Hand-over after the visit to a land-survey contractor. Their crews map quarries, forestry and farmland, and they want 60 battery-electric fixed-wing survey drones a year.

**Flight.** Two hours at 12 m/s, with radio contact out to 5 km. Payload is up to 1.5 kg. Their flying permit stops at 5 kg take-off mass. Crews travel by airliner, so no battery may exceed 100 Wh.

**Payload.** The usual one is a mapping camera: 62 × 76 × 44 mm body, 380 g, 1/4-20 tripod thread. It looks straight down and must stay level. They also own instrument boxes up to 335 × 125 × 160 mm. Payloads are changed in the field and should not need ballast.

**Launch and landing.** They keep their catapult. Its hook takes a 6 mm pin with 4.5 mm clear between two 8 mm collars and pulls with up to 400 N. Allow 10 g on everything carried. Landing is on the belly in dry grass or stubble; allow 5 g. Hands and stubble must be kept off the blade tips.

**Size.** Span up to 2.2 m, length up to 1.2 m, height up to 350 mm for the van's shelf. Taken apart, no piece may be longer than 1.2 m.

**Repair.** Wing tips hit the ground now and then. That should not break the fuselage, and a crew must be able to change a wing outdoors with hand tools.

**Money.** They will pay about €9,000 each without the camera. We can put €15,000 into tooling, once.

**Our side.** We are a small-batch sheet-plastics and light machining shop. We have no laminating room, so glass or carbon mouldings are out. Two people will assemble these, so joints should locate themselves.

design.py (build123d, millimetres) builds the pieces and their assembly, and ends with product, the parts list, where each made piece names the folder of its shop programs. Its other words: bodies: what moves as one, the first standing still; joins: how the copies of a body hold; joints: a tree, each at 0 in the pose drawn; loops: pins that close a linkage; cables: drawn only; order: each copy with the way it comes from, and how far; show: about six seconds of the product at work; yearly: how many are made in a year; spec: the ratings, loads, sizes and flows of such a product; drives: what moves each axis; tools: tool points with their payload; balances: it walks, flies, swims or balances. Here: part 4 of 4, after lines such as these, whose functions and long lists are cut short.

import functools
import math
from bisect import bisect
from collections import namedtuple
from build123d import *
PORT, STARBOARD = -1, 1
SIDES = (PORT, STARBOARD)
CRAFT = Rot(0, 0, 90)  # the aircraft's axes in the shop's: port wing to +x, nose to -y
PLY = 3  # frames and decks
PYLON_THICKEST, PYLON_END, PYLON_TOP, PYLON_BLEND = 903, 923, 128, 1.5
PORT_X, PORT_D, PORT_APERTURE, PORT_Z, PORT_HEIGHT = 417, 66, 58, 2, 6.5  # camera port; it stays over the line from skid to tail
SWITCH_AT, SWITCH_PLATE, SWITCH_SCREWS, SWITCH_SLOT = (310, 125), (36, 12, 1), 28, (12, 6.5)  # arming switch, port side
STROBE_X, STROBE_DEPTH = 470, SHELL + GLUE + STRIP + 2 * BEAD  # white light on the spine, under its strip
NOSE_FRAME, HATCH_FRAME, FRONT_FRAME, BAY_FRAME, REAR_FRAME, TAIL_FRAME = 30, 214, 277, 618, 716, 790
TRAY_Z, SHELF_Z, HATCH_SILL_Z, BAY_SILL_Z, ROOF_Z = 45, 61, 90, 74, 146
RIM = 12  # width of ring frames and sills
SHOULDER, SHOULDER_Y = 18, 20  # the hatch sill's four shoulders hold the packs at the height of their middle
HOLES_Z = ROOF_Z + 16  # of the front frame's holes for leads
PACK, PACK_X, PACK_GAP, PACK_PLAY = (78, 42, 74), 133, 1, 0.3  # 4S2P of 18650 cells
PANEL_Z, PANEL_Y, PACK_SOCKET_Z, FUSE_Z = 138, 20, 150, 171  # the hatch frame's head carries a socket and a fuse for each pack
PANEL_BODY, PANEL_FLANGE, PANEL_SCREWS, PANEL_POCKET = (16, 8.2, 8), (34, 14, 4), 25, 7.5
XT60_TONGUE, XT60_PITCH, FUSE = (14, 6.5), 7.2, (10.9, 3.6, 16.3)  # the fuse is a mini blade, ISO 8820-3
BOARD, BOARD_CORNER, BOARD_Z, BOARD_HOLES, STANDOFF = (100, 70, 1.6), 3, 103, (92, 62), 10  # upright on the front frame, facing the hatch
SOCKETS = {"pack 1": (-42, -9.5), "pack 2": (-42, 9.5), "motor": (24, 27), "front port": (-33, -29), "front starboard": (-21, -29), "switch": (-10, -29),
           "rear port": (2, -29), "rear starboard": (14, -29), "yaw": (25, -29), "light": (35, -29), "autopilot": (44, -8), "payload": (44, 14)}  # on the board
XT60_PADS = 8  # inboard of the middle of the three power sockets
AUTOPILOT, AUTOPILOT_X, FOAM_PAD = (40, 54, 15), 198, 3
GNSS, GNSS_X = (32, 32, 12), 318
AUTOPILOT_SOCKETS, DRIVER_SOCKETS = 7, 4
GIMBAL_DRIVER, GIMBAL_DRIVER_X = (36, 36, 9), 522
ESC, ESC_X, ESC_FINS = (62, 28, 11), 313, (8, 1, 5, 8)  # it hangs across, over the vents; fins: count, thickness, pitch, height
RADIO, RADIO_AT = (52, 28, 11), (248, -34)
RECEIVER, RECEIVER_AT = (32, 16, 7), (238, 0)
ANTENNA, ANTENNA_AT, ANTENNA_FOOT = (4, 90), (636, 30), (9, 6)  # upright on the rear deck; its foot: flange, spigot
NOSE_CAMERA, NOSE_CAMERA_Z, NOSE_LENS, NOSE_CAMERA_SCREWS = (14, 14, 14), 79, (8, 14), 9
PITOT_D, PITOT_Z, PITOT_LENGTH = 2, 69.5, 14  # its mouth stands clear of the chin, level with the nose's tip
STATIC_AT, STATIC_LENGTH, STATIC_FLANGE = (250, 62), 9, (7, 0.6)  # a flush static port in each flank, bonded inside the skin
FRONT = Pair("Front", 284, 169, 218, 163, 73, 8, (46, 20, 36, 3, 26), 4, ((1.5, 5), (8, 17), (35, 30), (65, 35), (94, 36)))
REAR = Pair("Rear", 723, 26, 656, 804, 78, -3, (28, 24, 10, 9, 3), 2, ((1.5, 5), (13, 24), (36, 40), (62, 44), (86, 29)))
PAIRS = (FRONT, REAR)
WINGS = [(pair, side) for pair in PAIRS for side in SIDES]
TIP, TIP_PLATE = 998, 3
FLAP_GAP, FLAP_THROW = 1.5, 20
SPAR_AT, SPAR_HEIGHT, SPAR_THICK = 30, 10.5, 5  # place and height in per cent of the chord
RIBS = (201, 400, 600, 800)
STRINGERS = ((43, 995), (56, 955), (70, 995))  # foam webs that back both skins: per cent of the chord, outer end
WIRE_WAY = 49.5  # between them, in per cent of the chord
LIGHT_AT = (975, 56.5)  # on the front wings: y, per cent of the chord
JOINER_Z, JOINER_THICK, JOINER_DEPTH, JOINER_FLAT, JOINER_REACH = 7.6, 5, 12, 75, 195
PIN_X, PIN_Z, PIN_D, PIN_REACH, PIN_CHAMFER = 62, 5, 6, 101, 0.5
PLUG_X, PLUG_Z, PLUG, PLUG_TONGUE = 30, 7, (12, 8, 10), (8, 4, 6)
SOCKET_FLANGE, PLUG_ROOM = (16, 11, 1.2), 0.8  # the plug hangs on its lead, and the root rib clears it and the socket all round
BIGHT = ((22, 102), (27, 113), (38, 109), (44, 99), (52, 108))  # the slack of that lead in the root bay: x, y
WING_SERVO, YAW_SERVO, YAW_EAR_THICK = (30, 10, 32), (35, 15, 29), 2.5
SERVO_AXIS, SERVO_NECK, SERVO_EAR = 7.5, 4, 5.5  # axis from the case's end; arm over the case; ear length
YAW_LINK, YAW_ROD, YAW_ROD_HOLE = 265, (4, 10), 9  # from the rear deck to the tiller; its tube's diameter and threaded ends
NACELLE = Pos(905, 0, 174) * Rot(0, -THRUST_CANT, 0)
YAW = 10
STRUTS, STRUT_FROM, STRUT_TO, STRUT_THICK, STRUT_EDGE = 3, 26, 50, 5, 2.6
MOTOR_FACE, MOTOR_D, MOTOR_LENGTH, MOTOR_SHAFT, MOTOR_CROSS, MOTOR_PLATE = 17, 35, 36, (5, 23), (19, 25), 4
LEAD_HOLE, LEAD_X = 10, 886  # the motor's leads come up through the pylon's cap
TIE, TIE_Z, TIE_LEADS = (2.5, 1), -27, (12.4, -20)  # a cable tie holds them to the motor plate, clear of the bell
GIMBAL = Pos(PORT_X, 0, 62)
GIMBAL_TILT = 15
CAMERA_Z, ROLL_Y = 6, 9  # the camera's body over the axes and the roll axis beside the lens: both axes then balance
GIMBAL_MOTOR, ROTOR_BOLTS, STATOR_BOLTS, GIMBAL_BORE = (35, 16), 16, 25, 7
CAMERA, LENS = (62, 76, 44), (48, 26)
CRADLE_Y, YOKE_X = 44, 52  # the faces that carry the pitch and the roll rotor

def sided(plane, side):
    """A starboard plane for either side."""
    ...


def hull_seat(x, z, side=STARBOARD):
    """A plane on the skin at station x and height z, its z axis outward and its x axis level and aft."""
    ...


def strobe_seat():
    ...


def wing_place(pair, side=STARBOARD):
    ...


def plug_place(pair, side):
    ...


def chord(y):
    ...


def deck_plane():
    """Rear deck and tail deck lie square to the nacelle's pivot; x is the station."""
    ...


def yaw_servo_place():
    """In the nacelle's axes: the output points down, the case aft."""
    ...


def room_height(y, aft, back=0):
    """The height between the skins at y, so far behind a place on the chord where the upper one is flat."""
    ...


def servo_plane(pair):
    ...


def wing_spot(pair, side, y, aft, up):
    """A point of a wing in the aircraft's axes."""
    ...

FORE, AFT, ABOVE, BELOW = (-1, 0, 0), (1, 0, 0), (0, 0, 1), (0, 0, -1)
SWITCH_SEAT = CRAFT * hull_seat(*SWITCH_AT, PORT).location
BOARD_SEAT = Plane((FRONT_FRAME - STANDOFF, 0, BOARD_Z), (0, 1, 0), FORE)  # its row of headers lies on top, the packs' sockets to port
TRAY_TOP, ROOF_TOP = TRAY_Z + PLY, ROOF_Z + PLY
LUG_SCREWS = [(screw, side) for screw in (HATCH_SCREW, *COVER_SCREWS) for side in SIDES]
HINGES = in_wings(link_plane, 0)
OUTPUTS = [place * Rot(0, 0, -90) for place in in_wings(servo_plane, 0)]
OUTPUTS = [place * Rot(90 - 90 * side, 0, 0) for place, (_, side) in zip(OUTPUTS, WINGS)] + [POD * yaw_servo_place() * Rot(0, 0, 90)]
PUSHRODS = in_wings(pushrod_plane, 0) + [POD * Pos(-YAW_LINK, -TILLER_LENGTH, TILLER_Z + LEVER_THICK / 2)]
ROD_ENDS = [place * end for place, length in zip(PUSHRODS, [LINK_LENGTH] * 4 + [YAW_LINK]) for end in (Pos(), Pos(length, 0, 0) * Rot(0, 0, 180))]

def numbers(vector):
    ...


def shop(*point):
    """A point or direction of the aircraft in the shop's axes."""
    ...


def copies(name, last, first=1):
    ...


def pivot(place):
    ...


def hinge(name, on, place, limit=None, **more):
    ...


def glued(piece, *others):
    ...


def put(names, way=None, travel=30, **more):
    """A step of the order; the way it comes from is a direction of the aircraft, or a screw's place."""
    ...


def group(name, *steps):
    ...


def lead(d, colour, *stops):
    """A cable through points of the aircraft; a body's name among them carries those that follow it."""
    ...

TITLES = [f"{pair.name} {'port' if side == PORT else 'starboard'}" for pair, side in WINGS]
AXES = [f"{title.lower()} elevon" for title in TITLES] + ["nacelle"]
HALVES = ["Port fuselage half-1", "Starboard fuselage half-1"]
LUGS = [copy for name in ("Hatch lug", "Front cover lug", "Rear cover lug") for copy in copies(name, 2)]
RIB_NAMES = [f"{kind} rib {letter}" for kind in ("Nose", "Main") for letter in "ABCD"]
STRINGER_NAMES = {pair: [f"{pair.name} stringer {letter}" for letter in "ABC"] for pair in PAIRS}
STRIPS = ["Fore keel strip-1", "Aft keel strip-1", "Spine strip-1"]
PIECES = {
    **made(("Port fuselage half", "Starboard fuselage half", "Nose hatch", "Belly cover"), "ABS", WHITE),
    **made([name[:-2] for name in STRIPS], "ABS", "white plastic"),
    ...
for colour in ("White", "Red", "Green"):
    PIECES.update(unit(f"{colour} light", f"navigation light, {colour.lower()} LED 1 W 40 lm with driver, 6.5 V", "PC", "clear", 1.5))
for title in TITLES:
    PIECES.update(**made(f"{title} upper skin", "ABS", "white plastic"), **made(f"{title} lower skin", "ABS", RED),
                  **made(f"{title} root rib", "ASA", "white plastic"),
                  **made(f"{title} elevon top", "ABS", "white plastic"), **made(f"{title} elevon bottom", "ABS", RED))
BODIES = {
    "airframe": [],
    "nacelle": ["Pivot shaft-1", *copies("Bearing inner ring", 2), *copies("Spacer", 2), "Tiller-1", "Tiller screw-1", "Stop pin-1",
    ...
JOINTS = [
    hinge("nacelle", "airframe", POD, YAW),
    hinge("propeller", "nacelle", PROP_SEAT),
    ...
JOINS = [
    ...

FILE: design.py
    # Knurled inserts, melted in with an iron
    *([insert, lug, "press"] for insert, lug in zip(copies("Lug insert", 6), LUGS)),
    *([insert, "Spider-1", "press"] for insert in copies("Spider insert", STRUTS)),
    # Pushed in by hand: plugs and fuses stay by their sprung contacts, bushes by their ribs
    *([f"Pack plug-{k}", f"Pack socket-{k}", "press"] for k in (1, 2)), *([f"Fuse-{k}", f"Fuse holder-{k}", "press"] for k in (1, 2)),
    *([plug, socket, "press"] for plug, socket in zip(copies("Wing plug", 4), copies("Wing socket", 4))), ["Pylon bush-1", "Pylon cap-1", "press"],
    *([bush, bracket, "press"] for bush, bracket in zip(copies("Cable bush", 4), ("Gimbal carrier-1", "Gimbal yoke-1", "Gimbal yoke-1", "Camera cradle-1"))),
    # Each strap is looped through its deck's slots, kept there by a spot of glue, and closed by its hooks and loops
    *(["Pack strap-1", pack, "tie"] for pack in copies("Battery pack", 2)), *([strap, "Speed controller-1", "tie"] for strap in copies("Controller strap", 2)),
    *glued("Pack strap-1", "Battery tray-1"), *glued("Controller shelf-1", *copies("Controller strap", 2)),
]
LOOPS, WING_STEPS = [], []
ARMS, RODS = [*copies("Wing servo arm", 4), "Yaw servo arm-1"], [*copies("Pushrod", 4), "Yaw pushrod-1"]


def pushrod_steps(k, way, travel):
    """The clevises are screwed onto their rod and locked; the rod comes that way of its own axes, and its clevises are pinned to the levers."""
    ends, place = (2 * k - 1, 2 * k), Plane(CRAFT.inverse() * PUSHRODS[k - 1])
    screwed = [put(f"{name}-{end}", place.x_dir * sense, 10) for name in ("Clevis nut", "Clevis") for end, sense in zip(ends, (-1, 1))]
    coupler = [put(f"Rod coupler-{k}", -place.x_dir, 20)] * (k <= len(WINGS))
    return [group(f"pushrod {k}", put(RODS[k - 1]), *coupler, *screwed), put(f"@pushrod {k}", place.from_local_coords(way) - place.origin, travel),
            put([f"Clevis pin-{end}" for end in ends], -place.z_dir, 6)]


for k, name in enumerate(AXES, 1):
    BODIES[f"{name} arm"] = [ARMS[k - 1]]
    BODIES[f"{name} rod"] = [RODS[k - 1], *(copy for part in ("Clevis", "Clevis nut", "Clevis pin") for copy in copies(part, 2 * k, 2 * k - 1))]
    JOINTS += [hinge(f"{name} arm", "airframe", OUTPUTS[k - 1]), hinge(f"{name} rod", f"{name} arm", PUSHRODS[k - 1])]
    LOOPS.append({"between": [f"{name} rod", name], **pivot(ROD_ENDS[2 * k - 1])})
    JOINS += [[f"Clevis pin-{end}", f"Clevis-{end}", "press"] for end in (2 * k - 1, 2 * k)]  # riveted in one tine, the other springs over it

for k, ((pair, side), title) in enumerate(zip(WINGS, TITLES), 1):
    upper, lower, top, bottom, root_rib = (f"{title} {part}-1" for part in ("upper skin", "lower skin", "elevon top", "elevon bottom", "root rib"))
    main_spar, hinge_spar, tip_plate = (f"{pair.name} {part}-{2 - k % 2}" for part in ("main spar", "hinge spar", "tip plate"))
    ribs, lights = [f"{name}-{k}" for name in RIB_NAMES], [["Red light-1"], ["Green light-1"], [], []][k - 1]
    axes = Plane(wing_place(pair, side))
    up, out = axes.z_dir, axes.y_dir * side
    toward_apex = wing_spot(pair, side, TIP, SPAR_AT, SPAR_HEIGHT / 2) - wing_spot(pair, side, 0, SPAR_AT, SPAR_HEIGHT / 2)
    stringers = [f"{name}-{2 - k % 2}" for name in STRINGER_NAMES[pair]]
    BODIES[AXES[k - 1]] = [top, bottom, f"Horn-{k}"]
    BODIES[f"{AXES[k - 1]} rod"].append(f"Rod coupler-{k}")
    JOINTS.append(hinge(AXES[k - 1], "airframe", HINGES[k - 1], FLAP_THROW, flexes=f"Hinge tape-{k}"))
    JOINS += [*glued(lower, upper, root_rib, main_spar, hinge_spar, *ribs, *stringers, f"Tip rib-{k}", f"Servo frame-{k}"),
              *glued(upper, root_rib, main_spar, hinge_spar, *ribs, *stringers, f"Tip rib-{k}", *lights), *glued(main_spar, root_rib, *ribs),
              *glued(f"Tip rib-{k}", tip_plate),
              *glued(bottom, top, f"Horn-{k}"), *glued(f"Hinge tape-{k}", upper, top),
              *glued(f"Servo frame-{k}", f"Servo cover-{k}")]  # double-sided tape
    WING_STEPS += [
        group(f"{title} wing",
              put(root_rib), put(main_spar, up),
              put(ribs, up), put(stringers, up), put(hinge_spar, up), put(f"Tip rib-{k}", up),
              put(upper, toward_apex, TIP), *(put(light, -up) for light in lights),
              group(f"{title} underside", put(lower), put(f"Servo frame-{k}", up)), put(f"@{title} underside", -up), put(tip_plate, out, 10),
              put([f"Wing servo-{k}", f"Wing servo arm-{k}"], -up), put(copies("Wing servo screw", 2 * k, 2 * k - 1), -up, 15), put(f"Servo cover-{k}", -up, 5),
              group(f"{title} elevon", put(bottom), put(f"Horn-{k}", -up, 15), put(top, up, 10)),
              put(f"Hinge tape-{k}", up, 5), put(f"@{title} elevon", axes.x_dir - up * 0.4, 40), *pushrod_steps(k, (0, -1, 0), 20)),
        put(f"Wing plug-{k}", CRAFT * plug_place(pair, side), 10),  # mated by hand on its slack lead, before the wing is pushed home
        put(f"@{title} wing", (0, side, 0), JOINER_REACH), put(f"Lock screw-{k}", ABOVE, 20),
    ]

TO_PORT, TO_STARBOARD = (0, PORT, 0), (0, STARBOARD, 0)
POD_UP, POD_AFT = Plane(NACELLE).z_dir, Plane(NACELLE).x_dir
LUG_STEPS = [group(f"lug {k}", put(lug), put(f"Lug insert-{k}", hull_seat(*screw, side).z_dir, 8))
             for k, (lug, (screw, side)) in enumerate(zip(LUGS, LUG_SCREWS), 1)]
*YAW_ROD_STEPS, YAW_PINS = pushrod_steps(5, AFT, YAW_LINK)
ORDER = [
    put("Front frame-1"), put("Hardpoint-1", AFT), put(copies("Hardpoint washer", 2), FORE, 5), put(copies("Hardpoint screw", 2), FORE, 12),
    put("Hardpoint bed-1", BELOW, 5), put("Launch pin-1", BELOW), put("Launch pin washer-1", ABOVE, 12), put("Launch pin nut-1", ABOVE, 12),
    put("Wing box-1", AFT), put("Battery tray-1", FORE, 10),
    group("controller", put("Controller shelf-1"), put("Speed controller-1", BELOW), put(copies("Controller strap", 2), in_place="tied")),
    put("@controller", AFT, 10), put(["Autopilot pad-1", "Telemetry radio-1", "Pilot's receiver-1"], ABOVE), put("Autopilot-1", ABOVE),
    put(copies("Standoff", 4), FORE, 10), put(copies("Standoff screw", 4), AFT, 10), put("Power board-1", FORE), put(copies("Board screw", 4), FORE, 10),
    group("panel", put("Hatch frame-1"), put([*copies("Pack socket", 2), *copies("Fuse holder", 2)], AFT, 12), put(copies("Panel screw", 8), FORE, 10)),
    put("@panel", FORE, 140), put(copies("Pack stop", 2), ABOVE), put("Hatch sill-1", FORE),
    *LUG_STEPS, put("@lug 1", ABOVE), put("@lug 2", ABOVE),
    group("roof", put("Bay roof-1"), put([*copies("Roof nut", 6), "Satellite receiver-1"], ABOVE, 5)),
    put("@roof", AFT, 10), put("Bay frame-1", AFT, 10), put("Bay sill-1", TO_PORT), put("Bay sill-2", TO_STARBOARD),
    *(put(f"@lug {k}", BELOW) for k in range(3, 7)),
    put("Rear deck-1", AFT, 10), put("Antenna-1", POD_UP, 10),
    put(copies("Yaw servo nut", 2), -POD_UP, 4), put(["Yaw servo-1", "Yaw servo arm-1"], POD_UP), put(copies("Yaw servo screw", 2), POD_UP, 10),
    put("Rear frame-1", AFT, 10), put("Wing box-2", AFT), put("Tail frame-1", AFT, 10), *YAW_ROD_STEPS,
    group("tail",
          put("Pivot post-1"), put(["Bearing outer ring-1", "Bearing inner ring-1"], -POD_UP, 10), put("Pivot shaft-1", POD_UP, 125),
          put(["Bearing outer ring-2", "Bearing inner ring-2"], POD_UP, 25),
          put("Tail deck-1", -POD_UP), put("Pylon cap-1", POD_UP), put("Pylon bush-1", ABOVE, 5), put("Spacer-1", -POD_UP, 18),
          group("tiller", put("Tiller-1"), put("Stop pin-1", POD_UP, 12)), put("@tiller", -POD_UP, 25),
          put(["Shaft screw-1", "Tiller screw-1"], TO_STARBOARD, 22)),
    put("@tail", POD_AFT, 10), YAW_PINS,
    put(STRIPS[:2], BELOW), group("spine", put(STRIPS[2]), put("White light-1", BELOW, 10)), put("@spine", ABOVE),
    group("port side", put(HALVES[0]), put(["Arming switch-1", "Switch slider-1"], -hull_seat(*SWITCH_AT, PORT).z_dir, 10),
          put("Switch plate-1", SWITCH_SEAT, 10), put(copies("Switch screw", 2), SWITCH_SEAT, 10), put("Static port-1", -hull_seat(*STATIC_AT, PORT).z_dir, 5)),
    put("@port side", TO_PORT, 110),
    group("nose", put("Nose frame-1"), put("Nose camera-1", FORE), put(copies("Nose camera screw", 2), AFT, 10)), put("@nose", TO_STARBOARD, 50),
    group("starboard side", put(HALVES[1]), put("Static port-2", -hull_seat(*STATIC_AT).z_dir, 5)),
    put("@starboard side", TO_STARBOARD, 110), put("Nose cap-1", FORE, 15), put("Pitot tube-1", FORE, 15), put("Tail hatch-1", TO_STARBOARD, 20),
    put("Skid-1", BELOW), put(copies("Skid screw", 2), BELOW, 20),
    *(put(f"Wing socket-{k}", CRAFT * plug_place(*key), 15) for k, key in enumerate(WINGS, 1)),
    put(copies("Incidence pin", 2), TO_PORT, 2 * PIN_REACH),
    put("Spacer-2", POD_UP, 20),
    group("nacelle",
          put("Motor plate-1"), put(["Motor base-1", "Motor windings-1", "Motor bell-1"], -POD_AFT), put(copies("Motor screw", 4), POD_AFT, 12),
          put("Propeller adapter-1", POD_AFT, 20), put("Adapter screw-1", TO_PORT, 8), put("Adapter screw-2", TO_STARBOARD, 8),
          put("Pivot head-1", -POD_AFT), put(copies("Plate screw", 2), POD_AFT, 12),
          group("duct", put("Shroud liner-1"), put("Shroud core-1", POD_AFT, 130), put("Shroud-1", POD_AFT, 130),
                put("Spider-1", -POD_AFT), put(copies("Spider insert", STRUTS), -POD_AFT, 8)),
          put("@duct", POD_AFT, 70), put(copies("Spider screw", STRUTS), -POD_AFT, 12)),
    put("@nacelle", POD_UP, 20), put(["Shaft screw-2", "Head screw-1"], TO_STARBOARD, 22), put("Lead tie-1", in_place="tied"),
    group("payload",
          put("Avionics tray-1"),
          group("gimbal",
                put("Gimbal carrier-1"), put(copies("Isolator", 4), ABOVE, 10), put(copies("Carrier screw", 4), BELOW, 10),
                put(["Gimbal stator-1", "Gimbal rotor-1"], FORE), put(copies("Roll stator screw", 4), AFT, 8), put("Gimbal yoke-1", FORE),
                put(copies("Rotor screw", 4), FORE, 8),
                put("Cable bush-1", AFT, 5), put("Cable bush-2", FORE, 5), put("Cable bush-3", TO_STARBOARD, 5),
                group("camera", put("Camera cradle-1"), put(["Gimbal rotor-2", "Gimbal stator-2"], TO_STARBOARD),
                      put([*copies("Rotor screw", 8, 5), "Cable bush-4"], TO_PORT, 8),
                      put("Mapping camera-1", FORE, 70), put("Camera screw-1", AFT, 10)),
                put("@camera", BELOW, 60), put(copies("Pitch stator screw", 4), TO_STARBOARD, 8)),
          put("@gimbal", BELOW), put(copies("Isolator screw", 4), ABOVE, 10), put("Gimbal driver-1", BELOW)),
    put("@payload", BELOW, 180), put(copies("Tray screw", 6), BELOW, 12),
    group("cover", put("Belly cover-1"), put(["Camera port-1", "Front cover rib-1", "Rear cover rib-1"], ABOVE, 15), put("Window-1", ABOVE, 15)),
    put("@cover", (-0.27, 0, -1), 90),
    *(put(f"Cover screw-{k}", hull_seat(*screw, side).z_dir, 10) for k, (screw, side) in enumerate(LUG_SCREWS[2:], 1)),
    put(copies("Joiner", 2), TO_PORT, 2 * JOINER_REACH), *WING_STEPS,
    put(copies("Battery pack", 2), ABOVE, 150), put("Pack strap-1", in_place="tied"),
    put([*copies("Fuse", 2), *copies("Pack plug", 2)], FORE, 12),
    put("Nose hatch-1", (-0.2, 0, 1), 100), *(put(f"Hatch screw-{k}", hull_seat(*screw, side).z_dir, 10) for k, (screw, side) in enumerate(LUG_SCREWS[:2], 1)),
    put("Propeller-1", POD_AFT, 100), put("Propeller washer-1", POD_AFT, 15), put("Propeller nut-1", POD_AFT, 15),
]


def twin(apart, *points):
    """A red and a black 12 AWG lead side by side."""
    return [lead(3.4, colour, *(Vector(point) + Vector(apart) * way / 2 for point in points)) for colour, way in (("red", 1), ("black", -1))]


def ribbon(apart, *points):
    """A servo's or light's three cores: return, supply and signal."""
    return [lead(1.2, colour, *(Vector(point) + Vector(apart) * k for point in points)) for k, colour in enumerate(("black", "red", "orange"), -1)]


def on_board(name, across=0, down=0, out=0):
    """A point over a socket of the power board."""
    return BOARD_SEAT.from_local_coords(Vector(SOCKETS[name]) + Vector(across, down, BOARD[2] + out))


def over_roof(name, y):
    """A lead from one of the board's top row of headers, up and aft through the front frame's hole at y."""
    start = on_board(name)
    return (start, on_board(name, out=8), (start.X - 17, (3 * start.Y + y) / 4, start.Z + 12),
            (start.X - 8, (start.Y + 3 * y) / 4, HOLES_Z - 3), (FRONT_FRAME, y, HOLES_Z))


def port_of(size, x, y, z, k=0, sockets=1):
    """The end of a lead that comes down into a unit's socket."""
    floor = Vector(x + 6 - size[0] / 2, y + (k - (sockets - 1) / 2) * (size[1] - 6) / sockets, z + size[2] - 3)
    return floor + Vector(0, 0, 7), floor


def autopilot_port(k):
    return port_of(AUTOPILOT, AUTOPILOT_X, 0, TRAY_TOP + FOAM_PAD, k, AUTOPILOT_SOCKETS)


def from_autopilot(k):
    """The start of a lead that rises from the autopilot and turns aft."""
    above, floor = autopilot_port(k)
    return floor, above, above + Vector(11, 0, 11)


def driver_port(k):
    """The gimbal's driver hangs upside down."""
    return [Vector(p.X, p.Y, 2 * (ROOF_Z - PLY) - p.Z) for p in port_of(GIMBAL_DRIVER, GIMBAL_DRIVER_X, 0, ROOF_Z - PLY, k, DRIVER_SOCKETS)]


def aft_run(y):
    """Over the bay's roof, down through it and through the bay frame."""
    return (345, y, 156), (545, y, 156), (586, y, 143), (BAY_FRAME, y, 108)


def to_driver(k, z):
    """Through the front frame's starboard window and along the bay, to a plug that is reached from below."""
    return (FRONT_FRAME, 62, z), (340, 66, z + 30), (470, 66, z + 30), (498, 40, z + 24), (508, 8 * k - 8, 119), *driver_port(k)


def socket_back(pair, side):
    return [(plug_place(pair, side) * Pos(0, 0, -PLUG[2] - out)).position for out in (5, 0)]


def wing_leads(pair, side):
    """The bight behind the plug lets it out of the root to be mated."""
    start = [(plug_place(pair, side) * Pos(x, 0, SOCKET_FLANGE[2] + PLUG[2] + out)).position for x, out in ((0, 0.2), (0, 4))]
    bight = [(wing_place(pair, side) * Pos(x, side * y, 8)).position for x, y in BIGHT]
    servo = [(wing_place(pair, side) * sided(servo_plane(pair), side).location * Pos(16, 0, -SERVO_NECK + out)).position for out in (8, 0)]
    way = ((116, 57, 4.9), (119, 50.5, 6), (132, WIRE_WAY, 7.6), (175, WIRE_WAY, 7.6), *((y, WIRE_WAY, 50 * room_height(y, WIRE_WAY) / chord(y)) for y in RIBS),
           (STRINGERS[1][1], 51, 4), (LIGHT_AT[0] - 4, 56, 3.5), (*LIGHT_AT, 6.3))
    to_light = [*(point + Vector(0, 0, 1.5) for point in (*start, *bight)), *(wing_spot(pair, side, *spot) for spot in way)]
    return [*ribbon((1.2, 0, 0), *start, *bight, *servo), *ribbon((1.2, 0, 0), *to_light) * (pair is FRONT)]


def pod_point(*point):
    return (NACELLE * Pos(*point)).position


def motor_lead(k, colour):
    """One of three phases: along the port sill, up the pylon, and in a loop outside it to the tie and the motor's base."""
    way = k - 1
    bundle = Vector(0, 1.85).rotate(Axis.Z, 120 * way)
    run = ((338, -73, 83), (380, -83, 82), (480, -82, 82), (565, -72, 82), (BAY_FRAME, -52, 76), (REAR_FRAME, -18, 66), (TAIL_FRAME, -4, 66))
    to_tail = [Vector(point) + Vector(0, bundle.X, bundle.Y) for point in run]
    up_pylon = [Vector(point) + Vector(-bundle.Y, bundle.X, 0) for point in ((862, 0, 86), (LEAD_X, 0, PYLON_TOP - 10), (LEAD_X, 0, PYLON_TOP + 2))]
    loop = [pod_point(x + way, y - 2 * way, z + 2.4 * way) for x, y, z in ((-19, -9, -33), (-13, -24, -33), (0, -29, -43))]
    x, y = TIE_LEADS[0] + 1.6, TIE_LEADS[1] + 4.8 - 3.2 * way
    on_base = Vector(0, -MOTOR_D / 2).rotate(Axis.Z, -33 - 12 * way)
    start = [(ESC_X - 8 * way, -ESC[0] / 2 - out, SHELF_Z - ESC[2] / 2) for out in (0, 8)]
    return lead(3.2, colour, *start, (ESC_X + 6 - 5 * way, -58, 68), *to_tail, *up_pylon, *loop, "nacelle", pod_point(x - 3, y - 5, TIE_Z - 14),
                pod_point(x, y, TIE_Z - 3), pod_point(x, y, TIE_Z + 2), pod_point(x, on_base.X, on_base.Y))


def pack_leads(side):
    """From a pack to its plug; from the socket, the red lead by way of the fuse, to the board's port edge."""
    name, y, pin, back = f"pack {1 + (side == STARBOARD)}", side * PANEL_Y, XT60_PITCH / 2, HATCH_FRAME + PLY + PANEL_FLANGE[2]
    to_plug = twin((0, XT60_PITCH, 0), (PACK_X + 24, y, TRAY_TOP + PACK[2]), (PACK_X + 26, y, 136), (PACK_X + 42, y, PACK_SOCKET_Z - 1),
                   (HATCH_FRAME + PLY - 2 * PANEL_BODY[2], y, PACK_SOCKET_Z))
    loop = [(back, PACK_SOCKET_Z), (back + 5, PACK_SOCKET_Z), (back + 15, (PACK_SOCKET_Z + FUSE_Z) / 2), (back + 5, FUSE_Z), (back, FUSE_Z)]
    run = [(-16, 0, 27), (-32, 0, 16), (-20, 0, 4), (-XT60_PADS, 0, 4), (XT60_PADS, 0, 0)]
    return [*to_plug, lead(3.4, "red", *((station, y + pin, z) for station, z in loop)),
            *(lead(3.4, colour, (back, y - pin, z), (back + 8, y - pin - 3, z - 2), (back + 16, y - 24, z - 24),
                   *(on_board(name, across, down + aside, out) for across, down, out in run))
              for colour, z, aside in (("red", FUSE_Z, pin), ("black", PACK_SOCKET_Z, -pin)))]


ESC_Z, AIR_Z = SHELF_Z - ESC[2] / 2, TRAY_TOP + FOAM_PAD + AUTOPILOT[2] / 2
ANTENNA_END = deck_plane().from_local_coords((*ANTENNA_AT, -PLY))
AXES_Z = GIMBAL.position.Z
PITCH_RUN = [(507, 2, 88), (499, ROLL_Y, AXES_Z + 3), (488, ROLL_Y, AXES_Z), "gimbal roll", (467, ROLL_Y, AXES_Z), (458, 18, 66),
             (456, 41, 87), (440, 66, 86), (422, 73, 70)]

# Supply: two packs, 14.8 V, each through its plug and a 30 A fuse, joined by ideal diodes and a current shunt on the power board.
#   Motor rail, 14.8 V 27 A: cut by the arming switch and by the autopilot's enable line, and fused at 30 A on the board,
#     so that a short there spares the controls. XT60 to the speed controller, which freewheels and returns no current;
#     a suppressor diode clamps the bus. Three phases go up the pylon, with bullet plugs in their loop.
#   Front servo rail, 6.5 V 2 A: two wing servos and the red and green lights, through the root plugs.
#   Rear servo rail, 6.5 V 2 A: two wing servos. Tail rail, 6.5 V 2 A: the yaw servo and the white light. The servos keep their power when the motor is cut.
#   Avionics rail, 5 V 2 A: the autopilot, which feeds the satellite receiver, both radios and the nose camera, and signals the speed controller.
#     A coaxial lead joins the 900 MHz radio to its antenna. One hose brings the autopilot the pitot's pressure, two the static pressure.
#   Payload rail, 9 V 2 A: the gimbal's driver, which feeds both gimbal motors, their encoders and the camera through the hollow shafts.
#     A six-core lead joins autopilot and driver: two serial lines for the gimbal, the shutter's trigger, its exposure pulse for geotags,
#     video for the radio, return.
#   An 8 A fuse on the board guards the five regulators.
# Except for the flat ribbons, a cable of several cores is drawn as one, a hose as a cable, and the small plugs at servos, lights and motor are left out
CABLES = [
    *pack_leads(PORT), *pack_leads(STARBOARD),
    *twin((0, 3.6, 0), on_board("motor", down=-XT60_PADS), on_board("motor", down=XT60_PADS, out=4), on_board("motor", 6, 20, 4), (266, 52, 56),
          (FRONT_FRAME + PLY, 62, 58), (300, 58, ESC_Z), (ESC_X, 42, ESC_Z), (ESC_X, ESC[0] / 2, ESC_Z)),
    *(motor_lead(k, colour) for k, colour in enumerate(("red", "yellow", "black"))),
    lead(3, "black", *over_roof("front port", -42), (300, -46, 166), (312, -53, 178), *socket_back(FRONT, PORT)),
    lead(3, "black", *over_roof("front starboard", 42), (300, 46, 166), (312, 53, 178), *socket_back(FRONT, STARBOARD)),
    lead(3, "black", *over_roof("rear port", -23), *aft_run(-28), (REAR_FRAME, -34, 66), (742, -50, 56), *socket_back(REAR, PORT)),
    lead(3, "black", *over_roof("rear starboard", 16), (300, 21, 166), (330, 21, 165), *aft_run(14)[1:],
         (REAR_FRAME, 34, 66), (742, 50, 56), *socket_back(REAR, STARBOARD)),
    *(cable for key in WINGS for cable in wing_leads(*key)),
    *ribbon((0, 1.2, 0), *over_roof("yaw", -17), (305, -21, 164), *aft_run(-23), (652, -23, 80),
            (NACELLE * yaw_servo_place() * Pos(YAW_SERVO[0] / 2, 0, -SERVO_NECK - YAW_SERVO[2])).position),
    lead(2, "black", *over_roof("switch", -47), (298, -50, 150), *((hull_seat(*SWITCH_AT, PORT).location * Pos(0, 0, -z)).position for z in (22, 12.2))),
    *ribbon((0, 1.2, 0), *over_roof("light", 24), (345, 25, 166), (445, 6, 178),
            *((strobe_seat().location * Pos(0, 0, -z)).position for z in (12, STROBE_DEPTH + 3))),
    lead(3, "grey", *from_autopilot(6), (228, 38, 102), on_board("autopilot", out=10), on_board("autopilot")),
    lead(2, "black", *from_autopilot(0), (216, -31, 78), *port_of(RADIO, *RADIO_AT, TRAY_TOP)),
    lead(2, "black", *from_autopilot(2), (218, -2, 76), *port_of(RECEIVER, *RECEIVER_AT, TRAY_TOP)),
    lead(2, "white", *from_autopilot(3), (232, 30, 78), (FRONT_FRAME, 62, 68), (296, 52, 62), (ESC_X - 9, 40, ESC_Z), (ESC_X - 9, ESC[0] / 2, ESC_Z)),
    lead(2, "black", *from_autopilot(4), (228, 10, 118), (246, 16, 154), (FRONT_FRAME, 20, HOLES_Z + 4), (300, 4, 171), *port_of(GNSS, GNSS_X, 0, ROOF_TOP)),
    lead(2.6, "black", *from_autopilot(5), (236, 46, 84), *to_driver(2, 88)),
    lead(2.6, "black", on_board("payload"), on_board("payload", out=9), (250, 54, 91), (261, 62, 93), *to_driver(3, 94)),
    lead(2.5, "grey", (262, RADIO_AT[1] + RADIO[1] / 2, 54), (264, -11, 55), (271, -3, 66), (FRONT_FRAME + PLY, 4, 80), (330, 66, 82),
         (380, 84, 81), (480, 83, 81), (560, 72, 83), (592, 52, 64), (BAY_FRAME, 34, 26), ANTENNA_END + Vector(-5, 0, -11), ANTENNA_END),
    lead(2, "black", (NOSE_FRAME, 0, NOSE_CAMERA_Z), (NOSE_FRAME + 10, 0, NOSE_CAMERA_Z), (96, -48, 76), (168, -50, 76),
         (180, -34, 82), (183, -18, 80), *autopilot_port(1)),
    lead(2.6, "white", (PITOT_LENGTH, 0, PITOT_Z), (NOSE_FRAME + 8, 0, PITOT_Z), (96, -48, 70), (170, -50, 64), (AUTOPILOT_X - 10, -40, AIR_Z),
         (AUTOPILOT_X - 6, -AUTOPILOT[1] / 2, AIR_Z)),
    *(lead(2.6, "white", *(hull_seat(*STATIC_AT, side).offset(-STATIC_LENGTH - out).origin for out in (0, 5)), (232, side * 58, 66),
           (AUTOPILOT_X + 12, side * 42, AIR_Z), (AUTOPILOT_X + 6, side * AUTOPILOT[1] / 2, AIR_Z)) for side in SIDES),
    lead(2.2, "black", *driver_port(1)[::-1], (505, -8, 104), (491, -20, 78), (483, -18, 65), (482, ROLL_Y - GIMBAL_MOTOR[0] / 2, AXES_Z)),
    lead(2.2, "black", *driver_port(0)[::-1], *PITCH_RUN, (PORT_X, 65, AXES_Z), "gimbal pitch", (PORT_X, CRADLE_Y, AXES_Z), (PORT_X, CAMERA[1] / 2, AXES_Z)),
    lead(2.2, "black", *driver_port(0)[::-1], *PITCH_RUN[:-2], (436, 54, 88), (PORT_X + 6, 57, 78.5)),
]

product = {
    "name": "Tandem-wing survey drone",
    "yearly": 60,
    "pieces": PIECES,
    "bodies": BODIES,
    "joins": JOINS,
    "joints": JOINTS,
    "loops": LOOPS,
    "drives": [
        *({"joint": name, "by": [f"Wing servo-{k}", f"Wing servo arm-{k}"], "rated": 0.4, "peak": 0.8, "speed": 300} for k, name in enumerate(AXES[:4], 1)),
        {"joint": "nacelle", "by": ["Yaw servo-1", "Yaw servo arm-1"], "rated": 1, "peak": 2.1, "speed": 140},
        {"joint": "propeller", "by": ["Motor base-1", "Motor bell-1"], "rated": 0.25, "peak": 0.28, "speed": 66000},
        *({"joint": name, "by": [f"Gimbal stator-{k}", f"Gimbal rotor-{k}"], "rated": 0.06, "peak": 0.1, "speed": 180}
          for k, name in enumerate(("gimbal roll", "gimbal pitch"), 1)),
    ],
    # Every payload hangs from the avionics tray; the gimbal with its camera is one of them
    "tools": [{"on": "Avionics tray-1", "at": numbers((CRAFT * GIMBAL).position), "payload_kg": 1.5}],
    "balances": True,  # it flies; on the ground it lies on skid and tail and may lean on a rear wing's tip
    "cables": CABLES,
    "order": ORDER,
    "show": [
        {"move": {"propeller": 720}, "seconds": 1, "steady": True},
        {"move": {"propeller": 1440, **dict(zip(AXES, (-FLAP_THROW, -FLAP_THROW, FLAP_THROW, FLAP_THROW))), "gimbal pitch": GIMBAL_TILT}, "seconds": 1.2},
        {"move": {"propeller": 2160, **dict(zip(AXES, (FLAP_THROW, -FLAP_THROW, FLAP_THROW, -FLAP_THROW, YAW))), "gimbal roll": GIMBAL_TILT, "gimbal pitch": 0},
         "seconds": 1.3},
        {"move": {"propeller": 2880, **dict(zip(AXES, (-FLAP_THROW, FLAP_THROW, -FLAP_THROW, FLAP_THROW, -YAW))), "gimbal roll": -GIMBAL_TILT}, "seconds": 1.5},
        {"move": {"propeller": 3600, **dict.fromkeys(AXES, 0), "gimbal roll": 0}, "seconds": 1},
    ],
    "spec": {
        "size": [2000, 1055, 310], "volts": 14.8, "watts": 100, "run_hours": 2, "mates": [["Mapping camera-1", "1/4-20"]],
        "grams": 4100,  # 3500 without payload, and 600 of gimbal and camera
        # A belly landing's 5 g on payload and packs, and the catapult's 10 g on the packs and on one wing of each pair
        "loads": [{"on": "Avionics tray-1", "newtons": 75, "way": shop(*BELOW), "at": shop(PORT_X, 0, ROOF_Z)},
                  {"on": "Battery tray-1", "newtons": 50, "way": shop(*BELOW), "at": shop(PACK_X, 0, TRAY_TOP)},
                  {"on": "Hatch sill-1", "newtons": 98, "way": shop(*AFT), "at": shop(PACK_X + PACK[0] / 2 + PACK_PLAY, SHOULDER_Y + RIM, HATCH_SILL_Z)},
                  *({"on": f"{pair.name} main spar-1", "newtons": 30, "way": shop(*AFT), "at": shop(wing_spot(pair, PORT, 450, SPAR_AT, SPAR_HEIGHT / 2))}
                    for pair in PAIRS)],
    },
}
